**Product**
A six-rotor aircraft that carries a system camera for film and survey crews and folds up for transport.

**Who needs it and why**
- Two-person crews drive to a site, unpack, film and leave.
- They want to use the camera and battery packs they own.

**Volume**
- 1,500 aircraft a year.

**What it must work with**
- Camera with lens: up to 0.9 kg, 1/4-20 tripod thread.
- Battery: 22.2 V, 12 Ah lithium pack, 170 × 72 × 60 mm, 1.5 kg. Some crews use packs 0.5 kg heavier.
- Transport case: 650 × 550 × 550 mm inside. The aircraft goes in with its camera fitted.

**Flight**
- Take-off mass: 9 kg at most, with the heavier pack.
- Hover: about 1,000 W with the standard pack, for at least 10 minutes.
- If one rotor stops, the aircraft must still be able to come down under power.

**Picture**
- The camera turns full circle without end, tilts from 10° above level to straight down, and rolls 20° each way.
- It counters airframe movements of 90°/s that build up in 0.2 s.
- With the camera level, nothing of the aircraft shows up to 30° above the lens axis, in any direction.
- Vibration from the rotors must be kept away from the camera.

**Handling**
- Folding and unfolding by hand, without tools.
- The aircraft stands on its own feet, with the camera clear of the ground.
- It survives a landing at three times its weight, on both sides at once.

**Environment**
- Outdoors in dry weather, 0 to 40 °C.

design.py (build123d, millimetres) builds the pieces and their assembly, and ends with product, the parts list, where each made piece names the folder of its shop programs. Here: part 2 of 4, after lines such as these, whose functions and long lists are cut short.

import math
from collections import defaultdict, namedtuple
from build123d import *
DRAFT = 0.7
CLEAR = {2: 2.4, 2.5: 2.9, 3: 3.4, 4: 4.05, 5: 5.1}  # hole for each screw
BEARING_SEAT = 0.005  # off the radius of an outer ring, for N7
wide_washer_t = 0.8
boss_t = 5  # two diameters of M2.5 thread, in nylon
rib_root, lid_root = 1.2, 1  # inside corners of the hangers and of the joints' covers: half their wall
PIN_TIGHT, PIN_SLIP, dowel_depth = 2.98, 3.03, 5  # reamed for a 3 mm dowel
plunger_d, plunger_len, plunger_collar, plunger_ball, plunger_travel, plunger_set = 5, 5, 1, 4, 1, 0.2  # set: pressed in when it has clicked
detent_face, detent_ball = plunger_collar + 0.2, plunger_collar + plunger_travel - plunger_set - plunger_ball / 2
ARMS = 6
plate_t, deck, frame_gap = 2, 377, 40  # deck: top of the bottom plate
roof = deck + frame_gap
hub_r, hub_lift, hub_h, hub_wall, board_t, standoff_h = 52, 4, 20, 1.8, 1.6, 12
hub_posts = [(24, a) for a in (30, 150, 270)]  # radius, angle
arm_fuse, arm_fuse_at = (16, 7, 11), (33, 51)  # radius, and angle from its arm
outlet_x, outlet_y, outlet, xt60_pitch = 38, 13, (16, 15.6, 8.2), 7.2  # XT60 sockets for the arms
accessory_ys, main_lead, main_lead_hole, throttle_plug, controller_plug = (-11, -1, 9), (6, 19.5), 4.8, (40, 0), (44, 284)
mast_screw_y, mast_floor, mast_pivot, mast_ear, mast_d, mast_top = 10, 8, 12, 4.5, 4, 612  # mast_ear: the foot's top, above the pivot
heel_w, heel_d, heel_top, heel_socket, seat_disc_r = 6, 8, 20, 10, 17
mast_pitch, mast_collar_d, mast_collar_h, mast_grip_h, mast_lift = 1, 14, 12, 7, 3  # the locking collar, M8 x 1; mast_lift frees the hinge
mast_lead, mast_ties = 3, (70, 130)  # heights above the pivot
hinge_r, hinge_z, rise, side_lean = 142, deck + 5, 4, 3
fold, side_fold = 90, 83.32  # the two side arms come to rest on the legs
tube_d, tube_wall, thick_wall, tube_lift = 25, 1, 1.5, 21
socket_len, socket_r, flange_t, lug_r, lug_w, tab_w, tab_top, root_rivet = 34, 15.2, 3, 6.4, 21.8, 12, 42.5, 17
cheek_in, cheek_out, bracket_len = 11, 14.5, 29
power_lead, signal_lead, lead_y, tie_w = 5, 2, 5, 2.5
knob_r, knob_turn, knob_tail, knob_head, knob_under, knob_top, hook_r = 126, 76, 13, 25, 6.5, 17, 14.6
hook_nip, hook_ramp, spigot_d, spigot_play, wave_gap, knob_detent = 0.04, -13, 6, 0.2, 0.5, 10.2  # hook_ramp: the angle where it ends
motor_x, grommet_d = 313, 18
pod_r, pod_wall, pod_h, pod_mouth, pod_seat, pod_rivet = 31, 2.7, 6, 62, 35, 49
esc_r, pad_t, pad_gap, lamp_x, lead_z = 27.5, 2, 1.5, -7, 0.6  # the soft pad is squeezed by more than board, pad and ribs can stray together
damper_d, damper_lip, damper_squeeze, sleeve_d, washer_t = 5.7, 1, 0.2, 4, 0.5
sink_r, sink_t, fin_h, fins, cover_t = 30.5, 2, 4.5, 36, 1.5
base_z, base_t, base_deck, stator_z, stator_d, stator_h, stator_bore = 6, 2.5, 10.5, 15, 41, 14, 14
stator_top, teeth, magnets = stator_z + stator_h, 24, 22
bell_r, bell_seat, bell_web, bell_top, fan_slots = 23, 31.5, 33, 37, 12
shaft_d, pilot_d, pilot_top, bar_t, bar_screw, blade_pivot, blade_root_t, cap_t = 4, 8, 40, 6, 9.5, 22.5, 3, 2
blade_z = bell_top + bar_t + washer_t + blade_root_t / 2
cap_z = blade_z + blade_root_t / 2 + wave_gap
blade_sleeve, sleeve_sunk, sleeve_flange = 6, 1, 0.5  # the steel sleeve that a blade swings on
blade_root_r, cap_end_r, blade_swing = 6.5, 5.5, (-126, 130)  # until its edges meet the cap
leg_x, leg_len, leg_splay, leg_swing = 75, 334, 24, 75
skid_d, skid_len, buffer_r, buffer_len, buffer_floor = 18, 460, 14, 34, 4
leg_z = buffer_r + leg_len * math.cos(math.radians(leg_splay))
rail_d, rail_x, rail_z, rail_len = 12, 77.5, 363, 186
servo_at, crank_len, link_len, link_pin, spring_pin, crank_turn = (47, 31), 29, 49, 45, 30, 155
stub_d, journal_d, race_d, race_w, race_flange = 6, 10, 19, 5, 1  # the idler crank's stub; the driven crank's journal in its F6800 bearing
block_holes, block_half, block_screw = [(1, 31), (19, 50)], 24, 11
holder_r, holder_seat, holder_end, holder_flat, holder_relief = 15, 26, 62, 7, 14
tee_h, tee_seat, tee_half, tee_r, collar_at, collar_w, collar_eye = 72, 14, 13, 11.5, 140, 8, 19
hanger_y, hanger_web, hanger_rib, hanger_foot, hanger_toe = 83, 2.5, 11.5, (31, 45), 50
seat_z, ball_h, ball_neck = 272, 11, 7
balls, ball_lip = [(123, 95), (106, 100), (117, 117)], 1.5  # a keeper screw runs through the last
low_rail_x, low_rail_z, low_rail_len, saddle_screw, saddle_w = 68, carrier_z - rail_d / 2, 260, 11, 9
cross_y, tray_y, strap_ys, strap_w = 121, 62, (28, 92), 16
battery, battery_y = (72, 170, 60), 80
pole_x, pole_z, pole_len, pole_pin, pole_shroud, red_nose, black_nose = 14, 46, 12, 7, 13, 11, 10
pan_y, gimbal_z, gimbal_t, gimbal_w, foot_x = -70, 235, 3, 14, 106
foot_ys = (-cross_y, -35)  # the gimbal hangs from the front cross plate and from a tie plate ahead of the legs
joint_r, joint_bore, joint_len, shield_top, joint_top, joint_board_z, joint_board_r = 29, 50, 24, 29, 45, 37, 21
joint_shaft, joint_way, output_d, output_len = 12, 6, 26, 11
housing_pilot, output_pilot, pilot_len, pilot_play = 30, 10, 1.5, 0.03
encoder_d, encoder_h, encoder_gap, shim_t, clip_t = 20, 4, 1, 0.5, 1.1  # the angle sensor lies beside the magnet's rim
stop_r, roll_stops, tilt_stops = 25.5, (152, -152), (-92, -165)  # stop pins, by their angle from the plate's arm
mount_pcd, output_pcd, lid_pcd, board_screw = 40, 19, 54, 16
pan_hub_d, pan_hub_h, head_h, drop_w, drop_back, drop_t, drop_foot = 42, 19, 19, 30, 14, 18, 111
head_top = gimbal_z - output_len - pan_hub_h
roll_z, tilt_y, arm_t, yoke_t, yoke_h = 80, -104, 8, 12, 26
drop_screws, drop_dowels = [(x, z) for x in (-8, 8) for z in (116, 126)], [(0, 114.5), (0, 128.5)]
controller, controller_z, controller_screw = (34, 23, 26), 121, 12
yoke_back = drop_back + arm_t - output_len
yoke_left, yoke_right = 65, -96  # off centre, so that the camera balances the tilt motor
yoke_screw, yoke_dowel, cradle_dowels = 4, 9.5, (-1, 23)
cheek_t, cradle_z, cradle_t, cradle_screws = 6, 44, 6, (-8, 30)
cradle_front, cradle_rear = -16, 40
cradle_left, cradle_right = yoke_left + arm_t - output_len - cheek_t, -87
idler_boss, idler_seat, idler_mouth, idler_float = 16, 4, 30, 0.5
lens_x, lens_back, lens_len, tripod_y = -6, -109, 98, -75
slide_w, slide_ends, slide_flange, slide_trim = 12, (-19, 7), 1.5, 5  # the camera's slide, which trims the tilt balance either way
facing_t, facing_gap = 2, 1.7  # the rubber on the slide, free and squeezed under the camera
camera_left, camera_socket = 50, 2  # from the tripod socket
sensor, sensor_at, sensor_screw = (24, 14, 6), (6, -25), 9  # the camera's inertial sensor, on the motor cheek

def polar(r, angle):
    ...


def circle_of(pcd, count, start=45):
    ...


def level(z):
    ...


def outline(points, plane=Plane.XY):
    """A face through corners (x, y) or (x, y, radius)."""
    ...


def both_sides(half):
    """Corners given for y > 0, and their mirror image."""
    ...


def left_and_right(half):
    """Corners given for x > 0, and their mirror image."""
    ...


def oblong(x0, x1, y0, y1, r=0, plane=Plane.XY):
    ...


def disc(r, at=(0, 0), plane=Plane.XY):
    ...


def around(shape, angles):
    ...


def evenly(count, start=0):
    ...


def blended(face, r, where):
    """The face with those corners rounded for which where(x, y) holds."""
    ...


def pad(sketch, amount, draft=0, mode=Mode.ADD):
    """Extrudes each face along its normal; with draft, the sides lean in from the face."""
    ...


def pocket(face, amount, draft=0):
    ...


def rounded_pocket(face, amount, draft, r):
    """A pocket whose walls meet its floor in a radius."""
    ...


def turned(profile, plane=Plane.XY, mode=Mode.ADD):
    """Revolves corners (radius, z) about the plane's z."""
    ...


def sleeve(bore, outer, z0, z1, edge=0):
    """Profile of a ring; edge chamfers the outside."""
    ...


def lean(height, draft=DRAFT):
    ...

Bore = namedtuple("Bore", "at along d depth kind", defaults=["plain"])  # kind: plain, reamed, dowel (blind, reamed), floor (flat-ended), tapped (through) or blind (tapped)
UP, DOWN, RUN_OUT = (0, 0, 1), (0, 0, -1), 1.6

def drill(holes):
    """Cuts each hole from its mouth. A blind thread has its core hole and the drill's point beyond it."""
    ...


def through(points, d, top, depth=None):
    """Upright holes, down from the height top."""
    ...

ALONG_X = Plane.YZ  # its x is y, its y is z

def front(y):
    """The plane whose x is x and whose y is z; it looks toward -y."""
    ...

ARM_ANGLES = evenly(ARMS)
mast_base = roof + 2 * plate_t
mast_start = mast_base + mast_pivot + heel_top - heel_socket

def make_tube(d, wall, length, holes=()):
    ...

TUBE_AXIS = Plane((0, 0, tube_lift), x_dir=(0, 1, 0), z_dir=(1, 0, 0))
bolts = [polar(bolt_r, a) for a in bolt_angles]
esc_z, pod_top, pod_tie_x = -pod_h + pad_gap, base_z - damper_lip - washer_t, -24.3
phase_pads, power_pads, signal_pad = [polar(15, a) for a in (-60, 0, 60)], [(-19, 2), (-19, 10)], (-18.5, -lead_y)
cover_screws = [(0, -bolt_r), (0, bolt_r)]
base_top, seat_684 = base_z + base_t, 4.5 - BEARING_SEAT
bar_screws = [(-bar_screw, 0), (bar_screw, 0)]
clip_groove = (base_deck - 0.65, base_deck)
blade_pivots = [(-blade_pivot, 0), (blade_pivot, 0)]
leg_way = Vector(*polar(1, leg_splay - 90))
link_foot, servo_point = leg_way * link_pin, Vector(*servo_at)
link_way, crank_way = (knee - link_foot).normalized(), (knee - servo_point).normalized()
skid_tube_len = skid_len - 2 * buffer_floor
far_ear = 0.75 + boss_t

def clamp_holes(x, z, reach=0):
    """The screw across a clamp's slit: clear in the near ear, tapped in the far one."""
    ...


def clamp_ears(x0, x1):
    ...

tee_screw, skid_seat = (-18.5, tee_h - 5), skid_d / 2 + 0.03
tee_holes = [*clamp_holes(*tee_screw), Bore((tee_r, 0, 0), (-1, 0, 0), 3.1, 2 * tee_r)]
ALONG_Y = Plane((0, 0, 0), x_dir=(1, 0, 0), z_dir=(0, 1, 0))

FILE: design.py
def make_tee_joint(drilled=True):
    """Its origin is the skid's axis, and z points up the leg."""
    r = tube_d / 2
    with BuildPart() as tee:
        turned([(0, 0), (10.6, 0), (14.6, tee_seat - 1), (14.6, tee_h), (0, tee_h)])
        turned([(0, -tee_half), (tee_r - 0.2, -tee_half), (tee_r, 0), (tee_r - 0.2, tee_half), (0, tee_half)], ALONG_Y)
        pad([oblong(y0, y1, tee_h - 9.5, tee_h - 0.5, 1, ALONG_X.offset(-12.6)) for y0, y1 in ((0.75, 3.75), (-far_ear, -0.75))], -10, DRAFT)
        pocket(oblong(-0.75, 0.75, tee_h - 24, tee_h + 1, plane=ALONG_X.offset(-11)), -4)
        bore = [(r + 0.025, tee_seat), (r + 0.025, tee_h)] if drilled else [(r - 1.2, tee_seat - 0.7), (r - 0.15, tee_h)]  # the clamp's seat is bored, to be without draft
        turned([(0, 0), (7.8, 0), (8, tee_seat - 2.7), *bore, (0, tee_h)], mode=Mode.SUBTRACT)
        turned([(0, -16), (skid_seat + 0.16, -16), (skid_seat, 0), (skid_seat + 0.16, 16), (0, 16)], ALONG_Y, Mode.SUBTRACT)
        if drilled:
            drill(tee_holes)
    return tee.part


collar_holes = clamp_holes(-18.5, 0)


def make_spring_collar(drilled=True):
    r = tube_d / 2
    with BuildPart() as collar:
        for z in (-collar_w / 2, collar_w / 2):
            pad([disc(r + 2.4), *clamp_ears(-22.5, -r)], z, DRAFT)
        pad(oblong(r, collar_eye + 4, -4, 4, 3.5, level(-1.5)), 3)  # the spring's eye
        through([(collar_eye, 0)], 2.5, 2, 4)
        through([(0, 0)], tube_d + 0.06, collar_w / 2, collar_w)
        pocket(oblong(-24, 0, -0.75, 0.75, plane=level(-collar_w / 2)), collar_w)
        if drilled:
            drill(collar_holes)
    return collar.part


def make_skid_buffer():
    r, bore = buffer_r, skid_d / 2
    with BuildPart() as buffer:
        turned([(0, 0), (r - 3, 0, 2), (r, 5, 2), (r, 11), (r - 1, 12), (r, 13), (r, 20, 2), (r - 2.5, 23), (r - 1.8, 26, 1), (r - 2, buffer_len, 1), (bore + 0.6, buffer_len), (bore - 0.25, buffer_len - 1), (bore - 0.25, buffer_floor), (0, buffer_floor)])
    return buffer.part


# ---------------------------------------------------------------- payload frame
rail_holes = [Bore((rail_d / 2, 0, rail_len / 2 + y), (-1, 0, 0), CLEAR[3], rail_d) for y in (-block_screw, block_screw)]


def make_upper_rail():
    return make_tube(rail_d, thick_wall, rail_len, rail_holes)


low_rail_holes = [Bore((rail_d / 2, 0, low_rail_len / 2 + y), (-1, 0, 0), 3.2, rail_d / 2) for y in (*foot_ys, tray_y, cross_y)]  # for the pips of saddles and hangers


def make_lower_rail():
    return make_tube(rail_d, thick_wall, low_rail_len, low_rail_holes)


def make_rail_plug():
    with BuildPart() as plug:
        turned([(0, -3), (rail_d / 2, -3, 2), (rail_d / 2, 0), (4.6, 0), (4.6, 5), (4, 6), (2.6, 6), (2.6, 0), (0, 0)])
    return plug.part


hanger_drop = seat_z - rail_z
hanger_mid = -hanger_rib / 2  # the web lies above z = 0, the ribs below


def hanger_holes(hand):
    ears = [hole._replace(at=(hole.at[0], -hole.at[1], hanger_mid), along=(0, 1, 0)) for hole in clamp_holes(-12 * hand, hanger_mid)]
    foot = [Bore((x * hand, hanger_drop, hanger_mid), (0, 1, 0), 2.5, boss_t + 0.2, "tapped") for x in hanger_foot]
    return [Bore((0, 0, hanger_web), DOWN, rail_d + 0.05, hanger_web + hanger_rib), *ears, *foot]


def make_frame_hanger(hand, drilled=True):
    """Its origin is the upper rail's axis. A channel, with a flat for an accessory box."""
    y = hanger_drop
    strut = outline([(-6.5, 0), (-6.5, -44, 8), (25, y + 7, 3), (25, y), (hanger_toe, y), (hanger_toe, y + boss_t), (40.3, y + boss_t, 1), (6.5, -40, 8), (6.5, 0)])
    channel = outline([(-4.2, -9, 1.5), (-4.2, -43.2, 6), (27.3, y + 7.8, 2), (27.3, y + boss_t, 1.5), (37.4, y + boss_t, 1.5), (4.2, -40.8, 8), (4.2, -9, 1.5)], level(-hanger_rib))
    ears = [oblong(-15.5, -6, -3.75, -0.75), oblong(-15.5, -6, 0.75, far_ear)]
    with BuildPart() as hanger:
        pad([strut, disc(8.7), *ears], -hanger_rib, 0.55)
        rounded_pocket(channel, hanger_rib, 0.55, rib_root)
        pad([strut, disc(8.7), *ears, outline([(0, -7), (42, -7, 4), (42, -45, 4), (0, -45)])], hanger_web)
        root = [e for e in hanger.edges().filter_by_position(Axis.Z, -0.01, 0.01) if 6 < e.center().X < 10 and -45 < e.center().Y < -7]  # where the flat leaves the channel
        sweep(outline([(5.5, 1), (8.5, 1), (8.5, 0), (6.5, 0, rib_root), (6.5 - lean(2, 0.55), -2), (5.5, -2)], front(-7)), Wire(root))
        pocket(oblong(22, 27, -34, -18, 2.4), hanger_web)
        turned([(0, hanger_web), (rail_d / 2 - 0.4, hanger_web), (rail_d / 2 - 0.15, -hanger_rib), (0, -hanger_rib)], mode=Mode.SUBTRACT)  # cored, and then bored
        pocket(oblong(-17, 0, -0.75, 0.75, plane=level(hanger_web)), -hanger_web - hanger_rib)
        if hand < 0:
            mirror(about=Plane.YZ, mode=Mode.REPLACE)
        if drilled:
            drill(hanger_holes(hand))
    return hanger.part


seat_screws = [(rail_x + x, hanger_y - hanger_web + hanger_mid) for x in hanger_foot]


def make_damper_seat():
    with BuildPart() as seat:
        pad(outline([(104, 42, 4), (128, 42, 4), (132, 98, 10), (124, 126, 7), (108, 126, 7), (97, 102, 8), (101, 84, 10)]), plate_t)
        through(balls, ball_neck, plate_t)
        through(seat_screws, CLEAR[2.5], plate_t)
    return seat.part


ball_hollow = [(2, 1.6 - ball_h / 2), (5.6, 3.6 - ball_h / 2, 1.5), (5.6, ball_h / 2 - 3.6, 1.5), (2, ball_h / 2 - 1.6)]


def make_ball_damper():
    h, neck = ball_h / 2, ball_neck / 2
    half = [(2, h + plate_t + ball_lip), (4.3, h + plate_t + ball_lip), (5, h + plate_t), (neck, h + plate_t), (neck, h), (5.2, h), (7.5, h - 2.8, 3)]
    with BuildPart() as damper:
        turned([*both_sides(half), *ball_hollow])
    return damper.part


def saddle_screws(y):
    return [(s * low_rail_x + x, y) for s in (-1, 1) for x in (-saddle_screw, saddle_screw)]


def make_cross_plate():
    with BuildPart() as plate:
        pad(outline(left_and_right([(64, cross_y - 7, 10), (98, 89, 8), (131, 86, 7), (131, 104, 10), (122, cross_y + 7, 8)])), plate_t)
        through([(s * x, y) for s in (-1, 1) for x, y in balls], ball_neck, plate_t)
        through(saddle_screws(cross_y), CLEAR[2.5], plate_t)
    return plate.part


def make_tie_plate():
    reach = low_rail_x + saddle_screw + 6
    with BuildPart() as plate:
        pad(oblong(-reach, reach, -7, 7, 4), plate_t)
        through(saddle_screws(0), CLEAR[2.5], plate_t)
    return plate.part


def make_battery_tray():
    reach, side = low_rail_x + saddle_screw + 6, battery[0] / 2
    with BuildPart() as tray:
        pad(outline(left_and_right([(46, 8, 6), (50, 44, 6), (reach, tray_y - 9, 4), (reach, tray_y + 9, 4), (50, 80, 6), (46, 108, 6)])), plate_t)
        pocket([oblong(s * (side - 1), s * (side + 3), y - strap_w / 2 - 2, y + strap_w / 2 + 2, 1.8) for s in (-1, 1) for y in strap_ys], plate_t)
        pocket([oblong(s * 5, s * 27, y, y + 22, 4) for s in (-1, 1) for y in (17, 47, 77)], plate_t)
        through(saddle_screws(tray_y), CLEAR[2.5], plate_t)
    return tray.part


saddle_top = rail_d / 2 - 0.2  # the ears stand short of the plate, so that their screws squeeze the rail
saddle_holes = [Bore((x, saddle_top, 0), (0, -1, 0), 2.5, boss_t, "tapped") for x in (-saddle_screw, saddle_screw)]
rail_groove = outline(left_and_right([(rail_d / 2 + 0.02, -rail_d / 2, rail_d / 2 + 0.02), (rail_d / 2 + 0.02, rail_d)]), level(-10))


def saddle_outline():
    return outline(left_and_right([(8.5, -8.5, 8), (8.5, saddle_top - boss_t, 0.8), (saddle_screw + 3.5, saddle_top - boss_t, 1), (saddle_screw + 3.5, saddle_top)]))


def rail_seat():
    """The groove, and a pip that places the rail along it."""
    pocket(rail_groove, 20)
    pad(disc(1.5, plane=front(thick_wall - rail_d / 2)), thick_wall + 0.5)


def make_rail_saddle(drilled=True):
    with BuildPart() as saddle:
        for z in (-saddle_w / 2, saddle_w / 2):
            pad(saddle_outline(), z, 0.55)
        rail_seat()
        if drilled:
            drill(saddle_holes)
    return saddle.part


foot_drop, foot_out, foot_screw = gimbal_z - low_rail_z, foot_x - low_rail_x, 4
gimbal_hanger_holes = saddle_holes + [Bore((foot_out, foot_drop, z), (0, 1, 0), 2.5, boss_t + 0.2, "tapped") for z in (-foot_screw, foot_screw)]


def make_gimbal_hanger(drilled=True):
    """A saddle with a ribbed leg down to the gimbal plate; its toe is cored out beyond the screws."""
    x, y = foot_out, foot_drop
    leg = outline([(-7, -4), (x - 12, y + 5, 3), (x - 12, y), (x + 12, y), (x + 12, y + 5, 3), (8, -4)])
    hollow = outline([(-3.7, -4), (x - 9.5, y + 7, 1), (x - 9.5, y + boss_t, 1.4), (x + 4, y + boss_t, 1), (x + 4, y + 2.5, 1.4), (x + 9.5, y + 2.5, 1.4), (x + 9.5, y + 4.7, 1.4), (4.3, -4)]) - disc(8.4)
    hollow = blended(hollow, 1.4, lambda u, v: math.hypot(u, v) < 8.5)
    with BuildPart() as hanger:
        for s in (-1, 1):
            pad([saddle_outline(), leg], s * gimbal_w / 2, 0.55)
            rounded_pocket(level(s * gimbal_w / 2) * hollow, s * (1.1 - gimbal_w / 2), 1, rib_root)
        rail_seat()
        if drilled:
            drill(gimbal_hanger_holes)
    return hanger.part


def make_battery():
    """Its 7 mm bullet poles are sunk 2 mm in their housings and of opposite gender, so that neither plug fits the other's."""
    x, y, z = battery
    red, black = (Plane((s * pole_x, y / 2, pole_z), z_dir=(0, 1, 0)) for s in (1, -1))
    with BuildPart() as pack:
        pad(oblong(-x / 2, x / 2, 0, z, 4, front(y / 2)), y)
        turned([(0, 0), (red_nose / 2, 0), (red_nose / 2, pole_len), (pole_pin / 2, pole_len), (pole_pin / 2, 1), (0, 1)], red)
        turned(sleeve(black_nose, pole_shroud, 0, pole_len), black)
        turned([(0, 0), (pole_pin / 2, 0), (pole_pin / 2, pole_len - 3), (pole_pin / 2 - 1, pole_len - 2), (0, pole_len - 2)], black)
        pocket(oblong(-12, 12, 14, 20, 0.5, front(y / 2)), 7)  # the charger's socket for cell taps and thermistor
    return pack.part


plug_len = 28
plug_grip = [(pole_shroud / 2, 20), (4, plug_len), (0, plug_len)]


def make_pin_plug():
    with BuildPart() as plug:
        turned([(red_nose / 2 + 0.4, 0), (pole_shroud / 2, 0), *plug_grip, (0, 2), (pole_pin / 2 - 1, 2), (pole_pin / 2, 3), (pole_pin / 2, pole_len), (red_nose / 2, pole_len), (red_nose / 2, 0.4)])
    return plug.part


def make_socket_plug():
    with BuildPart() as plug:
        turned([(pole_pin / 2, 0), (black_nose / 2 - 0.4, 0), (black_nose / 2, 0.4), (black_nose / 2, pole_len), (pole_shroud / 2, pole_len), *plug_grip, (0, pole_len - 1), (pole_pin / 2, pole_len - 1)])
    return plug.part


def make_battery_strap():
    x, top = battery[0] / 2, battery[2] + plate_t
    with BuildPart() as strap:
        pad(oblong(-x - 1, x + 1, -1, top + 1, 1.5, front(strap_w / 2)), strap_w)
        pocket(oblong(-x, x, 0, top, 0.5, front(strap_w / 2)), strap_w)
    return strap.part


# ---------------------------------------------------------------- gimbal
mount_screws, output_screws, lid_screws = circle_of(mount_pcd, 4), circle_of(output_pcd, 4), circle_of(lid_pcd, 3, 90)
board_screws = [(-board_screw, 0), (board_screw, 0)]
COUNTERBORE = (6, 3.2)  # for an M3 cap screw
foot_screws = [(s * foot_x, y - pan_y + v) for s in (-1, 1) for y in foot_ys for v in (-foot_screw, foot_screw)]


def make_gimbal_plate():
    """Its origin is the pan axis, over which the whole gimbal balances."""
    fore, aft = ([(30, s * 33, 30), (foot_x - 14, y + s * 8, 10), (foot_x + 12, y + s * 8, 4), (foot_x + 12, y - s * 9, 4), (foot_x - 10, y - s * 12, 10)] for s, y in zip((-1, 1), (y - pan_y for y in foot_ys)))
    with BuildPart() as plate:
        pad(outline(left_and_right([*aft, (42, 0, 5), *fore[::-1]])), gimbal_t)
        through([(0, 0)], housing_pilot + 0.05, gimbal_t)
        through(mount_screws, CLEAR[3], gimbal_t)
        through(foot_screws, CLEAR[2.5], gimbal_t)
    return plate.part


# The three joints are alike. Their origin is the housing's front face; the output points to -z.
joint_wall, joint_stator_z, joint_stator_h, seat_6801 = 7, 10, 10, 10.5 - BEARING_SEAT


def pilot(d, z):
    """Corners of a spigot that stands below z, from its tip to its shoulder."""
    r = (d - pilot_play) / 2
    return [(r - 0.4, z - pilot_len), (r, z - pilot_len + 0.4), (r, z)]


housing_profile = [(10.8, 0), (output_d / 2 + 0.5, 0), (output_d / 2 + 0.5, -pilot_len), *pilot(housing_pilot, 0), (joint_r - 0.8, 0), (joint_r, 0.8), (joint_r, joint_len - 0.3), (joint_r - 0.3, joint_len), (joint_bore / 2 + 0.3, joint_len), (joint_bore / 2, joint_len - 0.3), (joint_bore / 2, joint_stator_z),
                   (23.5, joint_stator_z), (23.5, joint_wall), (9.5, joint_wall), (9.5, 5), (seat_6801, 5), (seat_6801, 0.3)]
housing_holes = [Bore((*p, 0), UP, 3, joint_wall, "tapped") for p in mount_screws] + [Bore((*p, joint_len), DOWN, 2, 5.5, "blind") for p in lid_screws]


def make_joint_housing():
    with BuildPart() as housing:
        turned(housing_profile)
        drill(housing_holes)
    return housing.part


lid_seat = 23  # the cover is centred on a ring
shield_profile = [(9.5, joint_len - 1.5), (joint_bore / 2 - 0.4, joint_len - 1.5), (joint_bore / 2 - 0.02, joint_len - 1.1), (joint_bore / 2 - 0.02, joint_len), (joint_r - 0.3, joint_len), (joint_r, joint_len + 0.3),
                  (joint_r, shield_top - 0.3), (joint_r - 0.3, shield_top), (lid_seat - 0.1, shield_top), (lid_seat - 0.1, shield_top + 0.7), (lid_seat - 0.4, shield_top + 1), (lid_seat - 1.6, shield_top + 1),
                  (lid_seat - 1.6, shield_top), (10.8, shield_top), (seat_6801, shield_top - 0.3), (seat_6801, joint_len), (9.5, joint_len)]
lead_angle, phase_socket, supply_socket = 150, (0, -15.4), (-1.5, -16.6)  # the board's sockets: one underneath, one in a window of the cover
lead_hole = polar(17, lead_angle)
shield_holes = [Bore((*p, shield_top), DOWN, CLEAR[2], shield_top - joint_len) for p in lid_screws] + [Bore((*lead_hole, shield_top), DOWN, 7, shield_top - joint_len + 1.5)]


def make_bearing_shield():
    with BuildPart() as shield:
        turned(shield_profile)
        drill(shield_holes)
    return shield.part


encoder_top, clip_z = joint_board_z - 0.5, shield_top + shim_t
joint_groove, joint_shaft_end = (clip_z, clip_z + clip_t + 0.05), encoder_top - 0.5
joint_shaft_profile = [(joint_way / 2, -output_len - pilot_len), *pilot(output_pilot, -output_len), (output_d / 2 - 0.4, -output_len), (output_d / 2, 0.4 - output_len), (output_d / 2, -1), (7.3, -1), (7.3, 0),
                       (joint_shaft / 2, 0), (joint_shaft / 2, joint_groove[0]), (4.5, joint_groove[0]),
                       (4.5, joint_groove[1]), (joint_shaft / 2, joint_groove[1]), (joint_shaft / 2, joint_shaft_end - 0.4), (joint_shaft / 2 - 0.4, joint_shaft_end), (joint_way / 2, joint_shaft_end)]
joint_shaft_holes = [Bore((*p, -output_len), UP, 3, output_len - 1, "tapped") for p in output_screws]


def make_joint_shaft():
    with BuildPart() as shaft:
        turned(joint_shaft_profile)
        drill(joint_shaft_holes)
    return shaft.part


def make_joint_stator():
    with BuildPart() as stator:
        turned([(15, 0), (joint_bore / 2 - 0.32, 0), (joint_bore / 2 - 0.02, 0.3), (joint_bore / 2 - 0.02, joint_stator_h), (15, joint_stator_h)])
        pad(around(oblong(16, 22.5, -3.4, 3.4, 1.5, level(-2)), evenly(12)), joint_stator_h + 4)  # coils
    return stator.part


def make_joint_rotor():
    with BuildPart() as rotor:
        turned(sleeve(joint_shaft + 0.04, 29, 0, joint_stator_h, 0.3))
    return rotor.part


def make_encoder_ring():
    r = joint_shaft / 2 + 0.02
    with BuildPart() as ring:
        turned([(r, clip_z + clip_t), (7.3, clip_z + clip_t), (7.3, encoder_top - encoder_h), (encoder_d / 2, encoder_top - encoder_h), (encoder_d / 2, encoder_top), (r, encoder_top)])
    return ring.part


def make_joint_board():
    with BuildPart() as board:
        pad(disc(joint_board_r), board_t)
        through([(0, 0)], 7, board_t)
        through(board_screws, 2.2, board_t)
    return board.part


joint_cover_holes = [Bore((*p, joint_board_z + board_t), UP, 2, joint_top - joint_board_z - board_t, "tapped") for p in board_screws]
lid_t, ring_d = 2.5, 8


def make_joint_cover(drilled=True):
    z, wall = shield_top, 1.8
    with BuildPart() as cover:
        turned([(lid_seat, z), (joint_r, z), (joint_r - 0.05, z + lid_t), (24.8, z + lid_t, lid_root), (24.5, joint_top, 2), (ring_d / 2, joint_top), (ring_d / 2, joint_top - wall), (22.7, joint_top - wall, lid_root)])
        pad([disc(2.3, p, level(joint_top - wall)) for p in board_screws], joint_board_z + board_t + wall - joint_top, 1)
        pocket([disc(2.1, p, level(z + lid_t)) for p in lid_screws], lid_root)  # flat seats for the screws' heads
        through(lid_screws, CLEAR[2], z + lid_t, lid_t)
        pocket(Pos(*supply_socket) * oblong(-6.4, 6.4, -2.4, 2.4, 0.6, level(joint_top)), -wall)
        if drilled:
            drill(joint_cover_holes)
    return cover.part


def make_slip_ring_case():
    with BuildPart() as case:
        turned([(2.55, joint_top - 3), (ring_d / 2 - 0.03, joint_top - 3), (ring_d / 2 - 0.03, joint_top), (6, joint_top), (6, joint_top + 12, 1), (0, joint_top + 12), (0, joint_top + 8), (2.55, joint_top + 8)])
    return case.part


def make_slip_ring_rotor():
    with BuildPart() as rotor:
        turned([(0, joint_shaft_end - 5), (1.6, joint_shaft_end - 5), (2, joint_shaft_end - 4.5), (2, joint_top - 3), (2.5, joint_top - 3), (2.5, joint_top + 8), (0, joint_top + 8)])
    return rotor.part


pan_hub_bore = output_pilot + 0.5
pan_hub_profile = [(pan_hub_bore / 2, 0), (pan_hub_d / 2 - 0.8, 0), (pan_hub_d / 2, 0.8), (pan_hub_d / 2, pan_hub_h + 0.7), (pan_hub_d / 2 - 0.8, pan_hub_h + 1.5), (output_d / 2 + 0.35, pan_hub_h + 1.5), (output_d / 2 + 0.03, pan_hub_h + 1.2),
                   (output_d / 2 + 0.03, pan_hub_h), (pan_hub_bore / 2, pan_hub_h)]
pan_hub_holes = [Bore((*p, 0), UP, CLEAR[3], pan_hub_h) for p in output_screws]


def make_pan_hub():
    with BuildPart() as hub:
        turned(pan_hub_profile)
        drill(pan_hub_holes)
    return hub.part


# The drop arm lies on its side: x runs aft from the pan axis, y up from the head's top
drop_reach, drop_fall = drop_back - pan_y, drop_foot - head_top
drop_holes = [Bore((x, -head_h, drop_w / 2 + z), (0, 1, 0), CLEAR[3], head_h) for x, z in output_screws] + [Bore((0, -head_h, drop_w / 2), (0, 1, 0), 7, head_h)]
drop_taps = [Bore((drop_reach, z - head_top, drop_w / 2 + x), (-1, 0, 0), 3, 8, "blind") for x, z in drop_screws]
drop_pins = [Bore((drop_reach, z - head_top, drop_w / 2 + x), (-1, 0, 0), PIN_TIGHT, dowel_depth, "dowel") for x, z in drop_dowels]


def make_drop_arm():
    back, inner = drop_reach, drop_reach - drop_t
    r = 2.2
    lattice = [[(12, -3, r), (25, -3, 4), (42, -20.5, r), (23.5, -20.5, r), (19, -16, 8), (12, -16, r)], [(25.5, -22.5, r), (43, -22.5, r), (43, -40, r)], [(45, -23.5, r), (62, -41, r), (45, -41, r)],
               [(46, -43, r), (62.5, -43, r), (62.5, -59, r)], [(64.5, -43.5, r), (back - 3, -60.5, 6), (back - 3, -73, r), (inner + 3, -73, r), (inner + 3, -65.5, 8), (64.5, -61, r)]]
    with BuildPart() as arm:
        pad(outline([(-17, 0, 2), (-17, -head_h, 2), (18, -head_h, 6), (inner, -67, 6), (inner, drop_fall, 2), (back, drop_fall), (back, -59, 8), (26, 0, 6)]), drop_w)
        pocket([outline(cell) for cell in lattice], 12)
        pocket([outline(cell, level(drop_w)) for cell in lattice], -12)
        drill(drop_holes + drop_taps + drop_pins)
    return arm.part


def motor_plate(reach, half_w):
    """A disc for a joint's housing, with an arm along x."""
    return blended(disc(joint_r) + oblong(0, reach, -half_w, half_w, 2), 10, lambda x, y: 10 < x < joint_r and abs(abs(y) - half_w) < 0.01)


def sunk(points, top, depth, from_below=False):
    """Counterbored holes for M3 cap screws."""
    through(points, CLEAR[3], top, depth)
    through(points, COUNTERBORE[0], top - depth + COUNTERBORE[1] if from_below else top, COUNTERBORE[1])


def housing_seat(stop_angles):
    """The bore for a joint's pilot, and the holes for its screws and stop pins."""
    through([(0, 0)], housing_pilot, arm_t)
    sunk(mount_screws, arm_t, arm_t)
    through([polar(stop_r, a) for a in stop_angles], PIN_TIGHT, arm_t)

def make_roll_mount():
    with BuildPart() as mount:
        pad(motor_plate(53, drop_w / 2), arm_t)
        housing_seat(roll_stops)
        sunk([(z - roll_z, x) for x, z in drop_screws], arm_t, arm_t, from_below=True)
        through([(z - roll_z, x) for x, z in drop_dowels], PIN_SLIP, arm_t)
        through([(controller_z - roll_z, s * controller_screw) for s in (-1, 1)], 2.5, arm_t)
    return mount.part


def end_holes(left, right, z, screws, dowels):
    """Threads and dowel holes in both ends of a bar."""
    kinds = [*[(y, 3, 7, "blind") for y in screws], *[(y, PIN_TIGHT, dowel_depth, "dowel") for y in dowels]]
    return [Bore((x, y, z), (way, 0, 0), *size) for x, way in ((left, -1), (right, 1)) for y, *size in kinds]


yoke_holes = end_holes(yoke_left, yoke_right, yoke_t / 2, (-yoke_screw, yoke_screw), (-yoke_dowel, yoke_dowel))


def make_yoke_bar():
    h = yoke_h / 2
    with BuildPart() as bar:
        pad(oblong(yoke_right, yoke_left, -h, h), yoke_t)
        pocket([oblong(x0, x1, 2.5 - h, h - 2.5, 4, level(yoke_t)) for x0, x1 in ((yoke_right + 12, -16), (16, yoke_left - 12))], 2.5 - yoke_t)
        through([(0, 0)], output_pilot, yoke_t)
        sunk(output_screws, yoke_t, yoke_t)
        drill(yoke_holes)
    return bar.part


yoke_reach, seat_626 = yoke_back - tilt_y, 19.02  # G7: the far bearing slides along the tilt axis
yoke_screws, yoke_dowels = ([(yoke_reach - yoke_t / 2, y) for y in (-half, half)] for half in (yoke_screw, yoke_dowel))


def arm_channel(top):
    pocket(oblong(36, yoke_reach - yoke_t - 2, 2.5 - yoke_h / 2, yoke_h / 2 - 2.5, 4, level(top)), 2.5 - arm_t if top else arm_t - 2.5)


def make_motor_arm():
    with BuildPart() as arm:
        pad(motor_plate(yoke_reach, yoke_h / 2), arm_t)
        arm_channel(arm_t)
        housing_seat(tilt_stops)
        sunk(yoke_screws, arm_t, arm_t, from_below=True)
        through(yoke_dowels, PIN_SLIP, arm_t)
    return arm.part


def make_idler_arm():
    h, r = yoke_h / 2, 22
    with BuildPart() as arm:
        pad(blended(disc(r) + oblong(0, yoke_reach, -h, h, 2), 10, lambda x, y: 10 < x < r and abs(abs(y) - h) < 0.01), arm_t)
        pad(disc(r), idler_boss)
        arm_channel(0)
        through([(0, 0)], 16, idler_boss)
        through([(0, 0)], seat_626, idler_boss, idler_boss - idler_seat + idler_float)
        through([(0, 0)], idler_mouth, idler_boss, idler_boss - idler_seat - 6)
        sunk(yoke_screws, arm_t, arm_t)
        through(yoke_dowels, PIN_SLIP, arm_t)
    return arm.part


def make_idler_cap():
    """Its collar presses lightly on the sliding outer ring, and takes up the bearing's play."""
    r, reach = idler_mouth / 2 + 0.35, idler_boss - idler_seat - 6 + 0.2
    with BuildPart() as cap:
        turned([(r - 1.6, -3), (r - 0.6, -3), (r, -2.2), (r, 0), (r + 2, 0), (r + 1.95, 1.8, 1), (9, 1.8), (8, 1.2), (0, 1.2), (0, 0), (r - 1.7, 0)])
        turned([(8, 0), (8.2, -reach), (9.2, -reach), (9.4, 0)])
    return cap.part


axle_d, axle_press, axle_body = 6, 0.03, cradle_right - cheek_t - yoke_right + idler_seat
axle_end = [(4.5, axle_body / 2), (axle_d / 2, axle_body / 2), (axle_d / 2, axle_body / 2 + cheek_t - 0.4), (axle_d / 2 - 0.4, axle_body / 2 + cheek_t), (0, axle_body / 2 + cheek_t)]
idler_axle_profile = both_sides(axle_end[::-1])


def make_idler_axle():
    """Both ends are alike: one is pressed into the cheek, the other into the bearing."""
    with BuildPart() as axle:
        turned(idler_axle_profile)
    return axle.part


# Cheeks: x runs aft from the tilt axis, y up
cradle_low = cradle_z - cradle_t - roll_z
cheek_screws, cheek_dowels = ([(x, cradle_low + cradle_t / 2) for x in row] for row in (cradle_screws, cradle_dowels))
sensor_screws = [(sensor_at[0] + s * sensor_screw, sensor_at[1]) for s in (-1, 1)]


def cheek():
    pad(outline([(-16, 16, 14), (cradle_front, cradle_low, 1), (cradle_rear, cradle_low, 1), (cradle_rear, cradle_low + 12, 8), (16, -10, 20), (16, 16, 14)]), cheek_t)
    through(cheek_screws, CLEAR[3], cheek_t)
    through(cheek_dowels, PIN_SLIP, cheek_t)


def make_motor_cheek():
    with BuildPart() as side:
        cheek()
        through([(0, 0)], output_pilot, cheek_t)
        sunk(output_screws, cheek_t, cheek_t, from_below=True)
        through(sensor_screws, 2.5, cheek_t)
    return side.part


def make_idler_cheek():
    with BuildPart() as side:
        cheek()
        pocket(outline([(-10, -19, 3.5), (-10, cradle_low + 11, 3.5), (31, cradle_low + 11, 3.5), (17, -19, 3.5)]), cheek_t)
        through([(0, 0)], axle_d - axle_press, cheek_t)
    return side.part


tripod = (lens_x, tripod_y - tilt_y)
cradle_holes = end_holes(cradle_left, cradle_right, cradle_t / 2, cradle_screws, cradle_dowels)
slide_slot = oblong(tripod[0] - slide_w / 2 - 0.05, tripod[0] + slide_w / 2 + 0.05, tripod[1] + slide_ends[0] - slide_trim, tripod[1] + slide_ends[1] + slide_trim, 3.2)


def make_cradle_base(drilled=True):
    """Its origin lies under the tilt axis. The camera balances with its slide in the middle of the slot."""
    x, tail = tripod[0], tripod[1] + slide_ends[1] + slide_trim + 7
    with BuildPart() as base:
        pad(outline([(cradle_right, cradle_rear), (cradle_right, cradle_front), (x - 68, -32, 8), (x - 48, -32, 8), (x - 17, -18, 8), (x - 15, -74, 6), (x + 15, -74, 6), (x + 17, cradle_front, 8),
                     (cradle_left, cradle_front), (cradle_left, cradle_rear), (x + 26, cradle_rear, 8), (x + 14, tail, 8), (x - 14, tail, 8), (x - 26, cradle_rear, 8)]), cradle_t)
        pocket([*[oblong(x0, x1, cradle_front + 5, cradle_rear - 5, 5) for x0, x1 in ((cradle_right + 13, x - 14), (x + 14, cradle_left - 13))], oblong(x - 9, x + 9, -67, -12, 5)], cradle_t)
        if drilled:
            pocket(slide_slot, cradle_t)
            drill(cradle_holes)
    return base.part


def make_camera_slide():
    """Its origin is the screw's axis, under the base. The tongue stands short of the camera, so that the screw clamps the base between the two; the rubber on it keeps the camera square."""
    near, far = slide_ends
    with BuildPart() as slide:
        pad(oblong(-11, 11, near - 3, far + 4, 4), -slide_flange)
        pad(oblong(-slide_w / 2, slide_w / 2, near, far, 3.2), cradle_t - facing_gap)
        through([(0, 0)], 6.5, cradle_t, cradle_t + slide_flange)
    return slide.part


def make_slide_facing():
    """Narrower than the tongue, so that it can bulge in the slot."""
    near, far = slide_ends
    with BuildPart() as sheet:
        pad(oblong(1 - slide_w / 2, slide_w / 2 - 1, near + 1, far - 1, 2.2), facing_t)
        through([(0, 0)], 7, facing_t)
    return sheet.part


def make_tripod_screw():
    """1/4-20, with a fluted head for the fingers."""
    with BuildPart() as screw:
        turned([(0, -12), (2.4, -12), (6.35 / 2, -11.2), (6.35 / 2, 0), (6, 0), (6, 2), (11, 2), (11, 6.5), (10.5, 7), (0, 7)])
        pocket([disc(1, polar(11.3, a), level(2)) for a in evenly(18)], 5)
    return screw.part


def bayonet_lugs(inner, outer, half, start=0):
    return around((oblong(inner - 3, outer + 1, -half, half) & disc(outer)).faces()[0], evenly(3, start))


def make_camera_body():
    """Its origin is the tripod socket, 1/4-20."""
    axis, face, back, right, left = roll_z - cradle_z, lens_back - tripod_y, 28, -78, camera_left
    with BuildPart() as camera:
        pad(outline([(right, 0, 5), (left, 0, 5), (left, 68, 8), (32, 73, 20), (-34, 73, 20), (right, 68, 12)], front(back)), back - face - 8)
        fillet(camera.edges().filter_by(Plane.XZ), 4)
        pad(outline([(right + 1, 0), (right + 1, -54, 14), (-47, -54, 13), (-42, 0)], level(1)), 46)  # grip
        loft([outline([(right - 0.5, 20, 6), (right - 0.5, y, 15), (-44, y, 14), (-38, 20, 6)], level(z)) for z, y in ((45, -55), (54, -57), (63, -48), (71, -26))])  # shoulder
        loft([oblong(-w, w, y0, y1, 7, level(z)) for z, w, y0, y1 in ((72.5, 35, face - 6, back + 1), (86, 28, face - 8, back + 2), (94, 18, face + 8, back - 4))], ruled=True)  # prism
        pad(oblong(-10, 10, 2, 22, 1, level(94)), 2.5)  # shoe
        pad([disc(9, (x, 8), level(66)) for x in (-52, 40)], 12)  # dials
        pad(disc(5, (-61, -34), level(62)), 9)  # release button
        pad(disc(33, (0, axis), front(face + 9)), 9)  # lens mount
        pocket(disc(21, (0, axis), front(face)), -2)
        pocket(disc(23.5, (0, axis), front(face + 2)), -4)
        pocket([front(face) * Pos(0, axis) * gap for gap in bayonet_lugs(20, 23.5, 8, 60)], -2)
        pad(oblong(-16, 16, 72, 88, 5, front(back)), -7)  # eyepiece
        pocket(oblong(-26, 42, 10, 56, 2, front(back)), 0.8)  # screen
        pad([disc(2.2, (-37, axis + z), front(face + 9)) for z in (-17, 0, 17)], 4)  # buttons beside the mount
        for z in (22, 33):  # grooves of the grip
            pocket(oblong(right, -40, -56, -30, plane=level(z)) - outline([(right + 1.8, 0), (right + 1.8, -53.2, 13.2), (-47.7, -53.2, 12.2), (-42.8, 0)], level(z)), 1.2)
        pocket(oblong(0, 22, 24, 54, 3, ALONG_X.offset(right - 1)), 2.2)  # card door, aft of the cheek
        pocket(oblong(camera_socket - 3.2, camera_socket + 3.2, axis - 1.4, axis + 1.4, 0.5, ALONG_X.offset(left)), -5)  # micro HDMI
        pocket(disc(6.35 / 2), 8)
    return camera.part


def make_camera_plug():
    """Angled micro HDMI; its lead leaves toward -x."""
    with BuildPart() as plug:
        pad(oblong(-7, 7, -4.5, 4.5, 2), 8)
        pad(oblong(-3.2, 3.2, -1.42, 1.42, 0.5), -4.5)
    return plug.part


def make_lens():
    n = lens_len
    with BuildPart() as lens:
        turned([(0, -4), (20.95, -4), (20.95, 0), (31, 0), (31, 10), (34, 14), (34, 28), (35.5, 29), (35.5, 50), (34, 51), (34, 56), (35.5, 57), (35.5, 78), (34.5, 79), (34.5, n - 8), (36, n - 7), (36, n), (32, n), (28, n - 8), (28, n - 10), (0, n - 10)])
        for z in (31, 59):
            pocket(around(oblong(34.9, 37, -0.8, 0.8, plane=level(z)), evenly(48)), 17)  # flutes of the grip rings
        pad([level(-4) * lug for lug in bayonet_lugs(20, 23, 7)], 2)
        pad([level(n - 4) * lug for lug in bayonet_lugs(35, 37, 6)], 2)
    return lens.part


def make_lens_glass():
    with BuildPart() as glass:
        turned([(0, -10), (28, -10), (28, -8), (14, -2.5, 50), (0, -2.5)])
    return glass.part


def make_lens_hood():
    with BuildPart() as hood:
        turned([(36.05, -6), (38.3, -6), (38.3, 2), (38.8, 20), (37.3, 20), (36.05, 2), (36.05, -2), (37.2, -2), (37.2, -4), (36.05, -4)])
        pocket([level(-6) * gap for gap in bayonet_lugs(35, 37.2, 7, 60)], 2)
        for a in (45, 135):
            pocket(Rot(0, 0, a) * outline(left_and_right([(8, 7, 10), (24, 24)]), front(50)), 100)  # petals
    return hood.part


# ---------------------------------------------------------------- standard parts
HEADS = {"ISO4762": {2: (3.8, 2, 1.5), 2.5: (4.5, 2.5, 2), 3: (5.5, 3, 2.5), 4: (7, 4, 3), 5: (8.5, 5, 4)},
         "ISO7380": {2.5: (4.7, 1.4, 1.5), 3: (5.7, 1.65, 2)}}  # across, high, key


def hexagon(across, z=0):
    return outline([polar(across / math.sqrt(3), a) for a in evenly(6)], level(z))


def make_screw(standard, d, length):
    across, high, key = HEADS[standard][d]
    r = across / 2
    head = [(r, high - 0.1 * d), (r - 0.1 * d, high)] if standard == "ISO4762" else [(r, 0.15 * high), (0.8 * r, 0.62 * high), (0.46 * r, high)]
    with BuildPart() as screw:
        turned([(0, -length), (0.38 * d, -length), (d / 2, 0.12 * d - length), (d / 2, 0), (r, 0), *head, (0, high)])
        pocket(hexagon(key, high), -0.55 * high)
    return screw.part


def make_tapping_screw():
    with BuildPart() as screw:
        turned([(0, -9.5), (0.3, -9.5), (1.45, -7.2), (1.45, 0), (2.75, 0), (2.75, 1.4), (1.8, 2.4), (0, 2.4)])
        pocket(around(oblong(-1.5, 1.5, -0.3, 0.3, plane=level(2.4)), (0, 90)), -1.3)
    return screw.part


def make_standoff():
    with BuildPart() as standoff:
        pad(hexagon(5), standoff_h)
        through([(0, 0)], 2.5, standoff_h)
    return standoff.part


def make_plunger_case():
    r, bore, floor = plunger_d / 2, plunger_ball / 2 + 0.03, plunger_collar - plunger_ball - 0.2
    with BuildPart() as case:
        turned([(0, -plunger_len), (r - 0.4, -plunger_len), (r, 0.4 - plunger_len), (r, 0), (2.8, 0), (2.8, plunger_collar), (bore, plunger_collar), (bore, floor), (0, floor)])
    return case.part


def make_plunger_ball():
    with BuildPart() as ball:
        Sphere(plunger_ball / 2, rotation=(90, 0, 0))
    return ball.part


def make_lock_nut(d, across, high):
    with BuildPart() as nut:
        pad(hexagon(across), 0.8 * d)
        turned([(0, 0), (across / 2 - 0.2, 0), (across / 2 - 0.2, high - 0.6), (across / 2 - 0.7, high), (0, high)])
        through([(0, 0)], d, high)
    return nut.part


def make_ring(bore, outer, high, edge=0):
    """A washer, spacer, pin, bearing ring or spring."""
    with BuildPart() as ring:
        turned(sleeve(bore, outer, 0, high, edge))
    return ring.part


def make_inner_ring(bore, outer, high):
    with BuildPart() as ring:
        turned([(bore / 2 + 0.3, 0), (outer / 2, 0), (outer / 2, high), (bore / 2 + 0.3, high), (bore / 2, high - 0.3), (bore / 2, 0.3)])
    return ring.part


def make_flanged_ring():
    """The outer ring of an F6800 bearing; z = 0 is under its flange."""
    r, top = race_d / 2, race_w - race_flange
    with BuildPart() as ring:
        turned([(6.5, -race_flange), (r + 1, -race_flange), (r + 1, 0), (r, 0), (r, top - 0.3), (r - 0.3, top), (6.5, top)])
    return ring.part


def make_rivet(grip):
    with BuildPart() as rivet:
        turned([(0, 1.8), (1.7, 1.4), (2.6, 0), (1.5, 0), (1.5, -grip), (2.6, -grip), (1.7, -grip - 1.4), (0, -grip - 1.8)])
    return rivet.part


def make_clip(groove, outer, high):
    with BuildPart() as clip:
        pad(disc(outer / 2) - disc(groove / 2) - oblong(0, outer, -0.43 * groove, 0.43 * groove), high)
    return clip.part


# ---------------------------------------------------------------- where each copy sits, and how it gets there
places, bodies, joins = defaultdict(list), {"frame": []}, []
joints, stops, loops, followers, drives, springs, cables = [], [], [], [], [], [], []
WORLD, CORNERS = Location(), [(sx, sy) for sx in (-1, 1) for sy in (-1, 1)]


def spot(frame, *point):
    return [round(v, 3) for v in (frame * Pos(*point)).position]


def way(frame, *direction):
    return [round(v, 5) + 0.0 for v in ((frame * Pos(*direction)).position - frame.position).normalized()]


def facing(at, z_dir, x_dir=None):
    return Plane(at, x_dir=x_dir, z_dir=z_dir).location


def copy(piece, place, body="frame"):
    places[piece].append(place)
    bodies.setdefault(body, []).append(name := f"{piece}-{len(places[piece])}")
    return name


def put(what, frame=None, direction=UP, travel=30):
    """A step of the order: it comes from that direction of the frame."""
    step = {"put": what if isinstance(what, list) else [what]}
    return step if frame is None else {**step, "from": way(frame, *direction), "travel": travel}


def group(name, steps, frame, direction, travel):
    return [{"group": name, "steps": steps}, put("@" + name, frame, direction, travel)]


def fasten(piece, frame, points, head=UP, body="frame"):
    """Screws whose heads bear at these points and look toward head. In metal they are set with thread locker."""
    length = float(piece.rpartition("x")[2])
    return put([copy(piece, frame * facing(p, head), body) for p in points], frame, head, length + 2)


def at_height(points, z):
    return [(*p, z) for p in points]


def join(a, b, how):
    joins.append([a, b, how])


def hinge(name, on, moves, frame, at, axis, **more):
    joints.append({"name": name, "type": "hinge", "on": on, "moves": moves, "at": spot(frame, *at), "axis": way(frame, *axis), **more})


def bearing(size, place, seat, seat_body, shaft_body):
    outer, inner = copy(f"Bearing {size} outer ring", place, seat_body), copy(f"Bearing {size} inner ring", place, shaft_body)
    join(outer, seat, "press")  # N7 seat; the inner ring's bore runs under size, and grips its shaft
    return [outer, inner]


def plunger(name, place, plate, rides):
    """A ball plunger, bonded in the plate; its collar takes the load."""
    case, ball = copy("Plunger case", place), copy("Plunger ball", place * Pos(0, 0, detent_ball), name)
    join(case, plate, "glue")
    joints.append({"name": name, "type": "slide", "on": "frame", "moves": name, "at": spot(place, 0, 0, detent_ball), "axis": way(place, *UP), "range": [plunger_set - plunger_travel, plunger_set]})
    followers.append({"joint": name, "between": [ball, rides], "toward": 1})
    return put([case, ball], place, UP, 8)


def pins(piece, places_of_pins, into, body):
    """Dowels, each pressed in against its z."""
    steps = []
    for place in places_of_pins:
        join(pin := copy(piece, place, body), into, "press")
        steps.append(put(pin, place, UP, 10))
    return steps


def dowels(frame, holes, into, body):
    return pins("Dowel", [frame * facing(Vector(h.at) + Vector(h.along) * dowel_depth, -Vector(h.along)) for h in holes if h.kind == "dowel"], into, body)


def cable(d, finish, *points):
    """points: (body, frame, point, direction)"""
    cables.append({"d": d, "finish": finish, "through": [[body, spot(frame, *p), way(frame, *t)] for body, frame, p, t in points]})


def arm_frames(k):
    """Frames of an arm's place on the centre, of the arm, and of its pod; and the way its rotor turns."""
    station, hand = Rot(0, 0, ARM_ANGLES[k]), (1, -1)[k % 2]
    arm = station * Pos(hinge_r, 0, hinge_z) * Rot(0, -rise, 0)
    return station, arm, arm * Pos(motor_x, 0, tube_lift) * Rot(hand * side_lean, 0, 0), hand


def fit_motor(k):
    """The upper bearing is pressed on the bare shaft, and a sleeve presses its outer ring into the base. A flat punch presses both rings of the lower one, with shaft and base on a stepped anvil.
    The bell is pressed on last, with the shaft's foot on the anvil, so that no press force goes through the balls."""
    _, _, pod, hand = arm_frames(k)
    arm, rotor, hub = f"arm {k + 1}", f"rotor {k + 1}", pod * Rot(0, 0, 90)
    base, stator = copy("Motor base", pod, arm), copy("Motor stator", pod * Pos(0, 0, stator_z), arm)
    lower, upper = (bearing(684, pod * Pos(0, 0, z), base, arm, rotor) for z in (base_deck, stator_top - 4))
    bell, ring, shaft = (copy(piece, hub, rotor) for piece in ("Motor bell", "Magnet ring", "Motor shaft"))
    clip = copy("Motor clip", hub * Pos(0, 0, clip_groove[1] - 0.6), rotor)
    dampers, sleeves, washers = ([copy(piece, pod * Pos(*p, z), arm) for p in bolts] for piece, z in (("Motor damper", base_z), ("Damper sleeve", pod_top), ("Washer M3", base_top + damper_lip)))
    join(stator, base, "glue"), join(ring, bell, "glue"), join(shaft, bell, "press"), join(clip, shaft, "snap"), join(lower[1], shaft, "press"), join(upper[1], shaft, "press")
    hinge(rotor, arm, rotor, pod, (0, 0, bell_top), (0, 0, hand))
    drives.append({"joint": rotor, "by": [stator, ring], "rated": 0.54, "peak": 0.95, "speed": 8880 * 6, "brake": False})  # 400 rpm/V: 0.024 N m/A, 40 A in the phases at most
    return [put(base), *group(f"shaft {k + 1}", [put(shaft), put(upper, pod, DOWN, 24)], pod, UP, 24), put(lower, pod, DOWN, 12),
            {"put": [clip], "path": [[6 * v for v in way(hub, -1, 0, 0)], [8 * v for v in way(hub, *DOWN)]]},
            put(stator, pod, UP, 30), put(dampers, pod, UP, 8), put(sleeves, pod, DOWN, 8), put(washers, pod, UP, 6), *group(f"bell {k + 1}", [put(bell), put(ring, pod, DOWN, 26)], pod, UP, 30)]


def fit_propeller(k):
    _, _, pod, hand = arm_frames(k)
    rotor, hub, bar_top = f"rotor {k + 1}", pod * Rot(0, 0, 90), bell_top + bar_t
    steps = [put(copy("Blade bar", hub * Pos(0, 0, bell_top), rotor), hub, UP, 8), fasten("Button screw M3x10", hub, at_height(bar_screws, bar_top), UP, rotor)]
    for side, angle in zip("ab", (0, 180)):
        root, name = hub * Rot(0, 0, angle) * Pos(blade_pivot, 0, blade_z), f"blade {k + 1}{side}"
        under, over = (copy(piece, root * Pos(0, 0, z), rotor) for piece, z in (("Blade washer", -blade_root_t / 2 - washer_t), ("Wave washer", blade_root_t / 2)))
        blade = copy("Blade CCW" if hand > 0 else "Blade CW", root, name)
        hinge(name, rotor, name, root, (0, 0, 0), UP, range=sorted(hand * a for a in blade_swing), holds_by=[over, blade])
        steps += [put(c, hub, UP, 8) for c in (under, blade, over)]
    return [*steps, put(copy("Blade cap", hub * Pos(0, 0, cap_z), rotor), hub, UP, 10), put([copy("Blade sleeve", hub * Pos(*p, bar_top), rotor) for p in blade_pivots], hub, UP, 10),
            fasten("Button screw M3x12", hub, at_height(blade_pivots, cap_z + cap_t + sleeve_flange), UP, rotor)]


def fit_arm(k):
    """The leads are threaded from the root, bare ends first, and soldered to the board while it hangs under the pod. The motor is plugged in from above.
    With the arm pinned, they are laid into the bracket's slots and once round the pillar."""
    station, arm, pod, hand = arm_frames(k)
    name, n, axis = f"arm {k + 1}", k + 1, arm * TUBE_AXIS.location
    socket, tube, housing = copy("Root socket", arm, name), copy("Arm tube CCW" if hand > 0 else "Arm tube CW", axis, name), copy("Motor pod", pod, name)
    grommet = copy("Cable grommet", axis * Pos(0, 0, -flange_t), name)
    rivets = [copy("Tube rivet", place, name) for place in (arm * facing((root_rivet, 15, tube_lift), (0, 1, 0)), pod * Pos(-pod_rivet, 0, 15))]
    board, sheet = copy("Speed controller board", pod * Pos(0, 0, esc_z), name), copy("Thermal pad", pod * Pos(0, 0, -pod_h), name)
    sink, cover_z = copy("Heat sink", pod * Pos(0, 0, -pod_h), name), -pod_h - sink_t - fin_h
    sockets, plugs = ([copy(piece, pod * Pos(*p, esc_z + board_t), name) for p in phase_pads] for piece in ("Phase socket", "Phase plug"))
    tie = copy("Lead tie", pod * facing((pod_tie_x, lead_y, lead_z), (-1, 0, 0), (0, -1, 0)), name)
    join(tube, socket, "glue"), join(tube, housing, "glue"), join(grommet, socket, "press")
    for jack, plug in zip(sockets, plugs):
        join(jack, board, "solder"), join(plug, jack, "press")  # its sprung contact grips, and a hand pulls it
    steps = [put(tube), put(socket, arm, (-1, 0, 0), 40), put(housing, arm, (1, 0, 0), 32), put(rivets[0], arm, (0, 1, 0), 35), put(rivets[1], pod, UP, 35), put(grommet, arm, (-1, 0, 0), 10),
             *group(f"controller {n}", [put(board), put(sockets, pod, UP, 5)], pod, DOWN, 25), put(sheet, pod, DOWN, 15), put(sink, pod, DOWN, 15), {"put": [tie], "in_place": "tied"}, put(plugs, pod, UP, 8),
             *group(f"motor {n}", fit_motor(k), pod, UP, 15),
             fasten("Cap screw M3x22", pod, at_height(bolts, base_top + damper_lip + washer_t), UP, name), put(copy("Pod cover", pod * Pos(0, 0, cover_z), name), pod, DOWN, 10),
             fasten("Button screw M2.5x6", pod, at_height(cover_screws, cover_z - cover_t), DOWN, name), *fit_propeller(k)]
    lies_on_leg = ARM_ANGLES[k] % 180 == 0
    angle = side_fold if lies_on_leg else fold
    hinge(f"fold {n}", "frame", name, arm, (0, 0, 0), (0, 1, 0), range=[0, angle], after={f"lock {n}": knob_turn}, holds_by=[f"Lock knob-{n}", socket])
    stops.append({"joint": f"fold {n}", "at": 0, "between": [socket, f"Hinge bracket-{n}"]})
    stops.append({"joint": f"fold {n}", "at": angle, "between": [f"Pod cover-{n}", f"T-joint-{k // 3 + 1}"] if lies_on_leg else [socket, "Bottom plate-1"]})
    pivot = station * Pos(hinge_r, 0, hinge_z)
    return [*group(name + " set", steps, station, (1, 0, 0), 30), fasten("Cap screw M4x35", pivot, [(0, cheek_out, 0)], (0, 1, 0)),
            put(copy("Lock nut M4", pivot * facing((0, -cheek_out, 0), (0, -1, 0))), pivot, (0, -1, 0), 8), fit_plug(n)]


def fit_knob(k):
    name, seat = f"lock {k + 1}", Rot(0, 0, ARM_ANGLES[k]) * Pos(knob_r, 0, roof + plate_t)
    under = seat * Pos(0, 0, -plate_t - wave_gap)
    knob, washer, wide = copy("Lock knob", seat, name), copy("Wave washer", under, name), copy("Knob washer", under * Pos(0, 0, -wide_washer_t), name)
    detent = plunger(f"{name} ball", seat * Pos(-knob_detent, 0, 0), "Ring plate-1", knob)
    hinge(name, "frame", name, seat, (0, 0, 0), UP, range=[0, knob_turn], holds_by=[washer, "Ring plate-1"])  # with the detent, it takes 7 N at the nose to open
    stops.append({"joint": name, "at": 0, "between": [knob, f"Root socket-{k + 1}"]})
    return [detent, put(knob, seat, UP, 10), put(washer, seat, DOWN, 5), put(wide, seat, DOWN, 5), fasten("Tapping screw 2.9x9.5", under, [(0, 0, -wide_washer_t)], DOWN, name)]


def fit_hub():
    board_z = deck + hub_lift
    board, posts = copy("Hub board", Pos(0, 0, board_z)), [polar(*p) for p in hub_posts]
    outlets = [Rot(0, 0, a) * facing((outlet_x - outlet[0] / 2, outlet_y, board_z + board_t + outlet[2] / 2), (1, 0, 0), (0, 1, 0)) for a in ARM_ANGLES]
    upper, lower = [copy("XT60 socket", p) for p in outlets], [copy("XT60 socket", facing((0, y, board_z), DOWN, (1, 0, 0))) for y in accessory_ys]
    fuses = [copy("Arm fuse", Rot(0, 0, a + arm_fuse_at[1]) * Pos(arm_fuse_at[0], 0, board_z + board_t)) for a in ARM_ANGLES]
    for part in upper + lower + fuses:
        join(part, board, "solder")
    return [put([copy("Hub spacer", Pos(*p, deck)) for p in posts], WORLD, UP, 10), *group("hub", [put(board), put(upper, WORLD, UP, 10), put(lower, WORLD, DOWN, 10), put(fuses, WORLD, UP, 12)], WORLD, UP, 60),
            put([copy("Hub standoff", Pos(*p, board_z + board_t)) for p in posts], WORLD, UP, 10), fasten("Cap screw M2.5x14", WORLD, at_height(posts, deck - plate_t), DOWN),
            *[fit_plug(ARMS + k + 1) for k in range(len(lower))]]


def fit_hub_cover():
    """It goes on when all arms are plugged in, and lifts out through the ring plate."""
    return [put(copy("Hub cover", Pos(0, 0, deck)), WORLD, UP, 60), fasten("Button screw M2.5x6", WORLD, [(*polar(*p), deck + hub_h) for p in hub_posts])]


def fit_plug(number):
    place = places["XT60 socket"][number - 1] * Pos(0, 0, outlet[0])
    join(plug := copy("XT60 plug", place), f"XT60 socket-{number}", "press")  # its sprung contacts grip, and a hand pulls it
    return put(plug, place, UP, 9)


def fit_mast():
    base, pivot = Pos(0, 0, mast_base), Pos(0, 0, mast_base + mast_pivot)
    undone, off_thread = (360 * lift / mast_pitch for lift in (mast_lift, heel_top - mast_ear + 0.5))
    foot, heel, collar = copy("Mast foot", base), copy("Mast heel", pivot * Rot(0, 0, -90), "mast"), copy("Mast collar", pivot * Pos(0, 0, mast_ear), "mast collar")
    rod, seat, unit = copy("Mast rod", Pos(0, 0, mast_start), "mast"), copy("Mast seat", Pos(0, 0, mast_top), "mast"), copy("Satellite disc", Pos(0, 0, mast_top + 2.2), "mast")
    ties = [copy("Mast tie", pivot * Pos(0, 0, z) * Rot(0, 0, 90), "mast") for z in mast_ties]
    join(rod, heel, "glue"), join(seat, rod, "glue")
    join(unit, seat, "glue")  # on double-sided foam tape
    for tie in ties:
        join(tie, rod, "tie")
    hinge("mast fold", "frame", "mast", pivot, (0, 0, 0), (1, 0, 0), range=[0, 90], after={"mast lock": undone}, holds_by=[collar, foot])
    joints.append({"name": "mast lock", "type": "screw", "on": "mast", "moves": "mast collar", "at": spot(pivot, 0, 0, 0), "axis": list(UP), "pitch": mast_pitch, "range": [0, off_thread], "comes_out": True})
    stops.extend({"joint": "mast fold", "at": a, "between": [heel, foot]} for a in (0, 90))
    stops.append({"joint": "mast lock", "at": 0, "between": [collar, foot]})
    return [put(foot, WORLD, UP, 10), fasten("Button screw M2.5x6", WORLD, [(0, y, mast_base - plate_t) for y in (-mast_screw_y, mast_screw_y)], DOWN),
            *group("mast set", [put(heel), put(collar, WORLD, UP, 18), put(rod, WORLD, UP, 15), put(seat, WORLD, UP, 15), put(unit, WORLD, UP, 10), {"put": ties, "in_place": "tied"}], WORLD, UP, 15),
            fasten("Cap screw M3x14", pivot, [(-7, 0, 0)], (-1, 0, 0))]


spring_top = link_foot + link_way * spring_pin
spring_low = leg_way * (collar_at - 1.5) + leg_way.rotate(Axis.Z, 90) * collar_eye
spring_way = (spring_low - spring_top).normalized()
spring_len = round((spring_low - spring_top).length - 1.6, 1)


def gear_frame(s):
    """x outward, y up and z along the skid, from the leg's pivot; s is 1 on the left. Aft is -s along z."""
    return facing((s * leg_x, 0, leg_z), (0, -s, 0), (s, 0, 0))


def fit_leg(s, side):
    gear, leg = gear_frame(s), f"{side} leg"
    axis = gear * facing((0, 0, 0), leg_way, leg_way.rotate(Axis.Z, 90))
    foot = axis * Pos(0, 0, leg_len) * Rot(180, 0, 0)
    holder, tube, tee = copy("Leg holder", axis, leg), copy("Leg tube", axis * Pos(0, 0, holder_seat), leg), copy("T-joint", foot, leg)
    pin, collar = copy("Link pin", gear * Pos(*link_foot) * Pos(0, 0, -18), leg), copy("Spring collar", axis * Pos(0, 0, collar_at), leg)
    skid, rivet = copy("Skid tube", foot * facing((0, -skid_tube_len / 2, 0), (0, 1, 0), (1, 0, 0)), leg), copy("Skid rivet", foot * facing((tee_r, 0, 0), (1, 0, 0)), leg)
    buffers = [copy("Skid buffer", foot * facing((0, e * skid_len / 2, 0), (0, -e, 0)), leg) for e in (-1, 1)]
    join(pin, holder, "press"), join(collar, tube, "clamp"), join(tee, tube, "clamp"), join(skid, tee, "glue")
    for buffer in buffers:
        join(buffer, skid, "press")
    return [put(holder), put(tube, axis, UP, 40), put(pin, gear, UP, 40), put(collar, axis, UP, 200), fasten("Cap screw M2.5x10", axis, [(-18.5, 3.75, collar_at)], (0, 1, 0), leg),
            *group(f"{side} skid", [put(tee), put(skid, foot, (0, 1, 0), 250), put(rivet, foot, (1, 0, 0), 28), put(buffers[0], foot, (0, -1, 0), 35), put(buffers[1], foot, (0, 1, 0), 35)], axis, UP, 65),
            fasten("Cap screw M2.5x10", foot, [(tee_screw[0], 3.75, tee_screw[1])], (0, 1, 0), leg)]
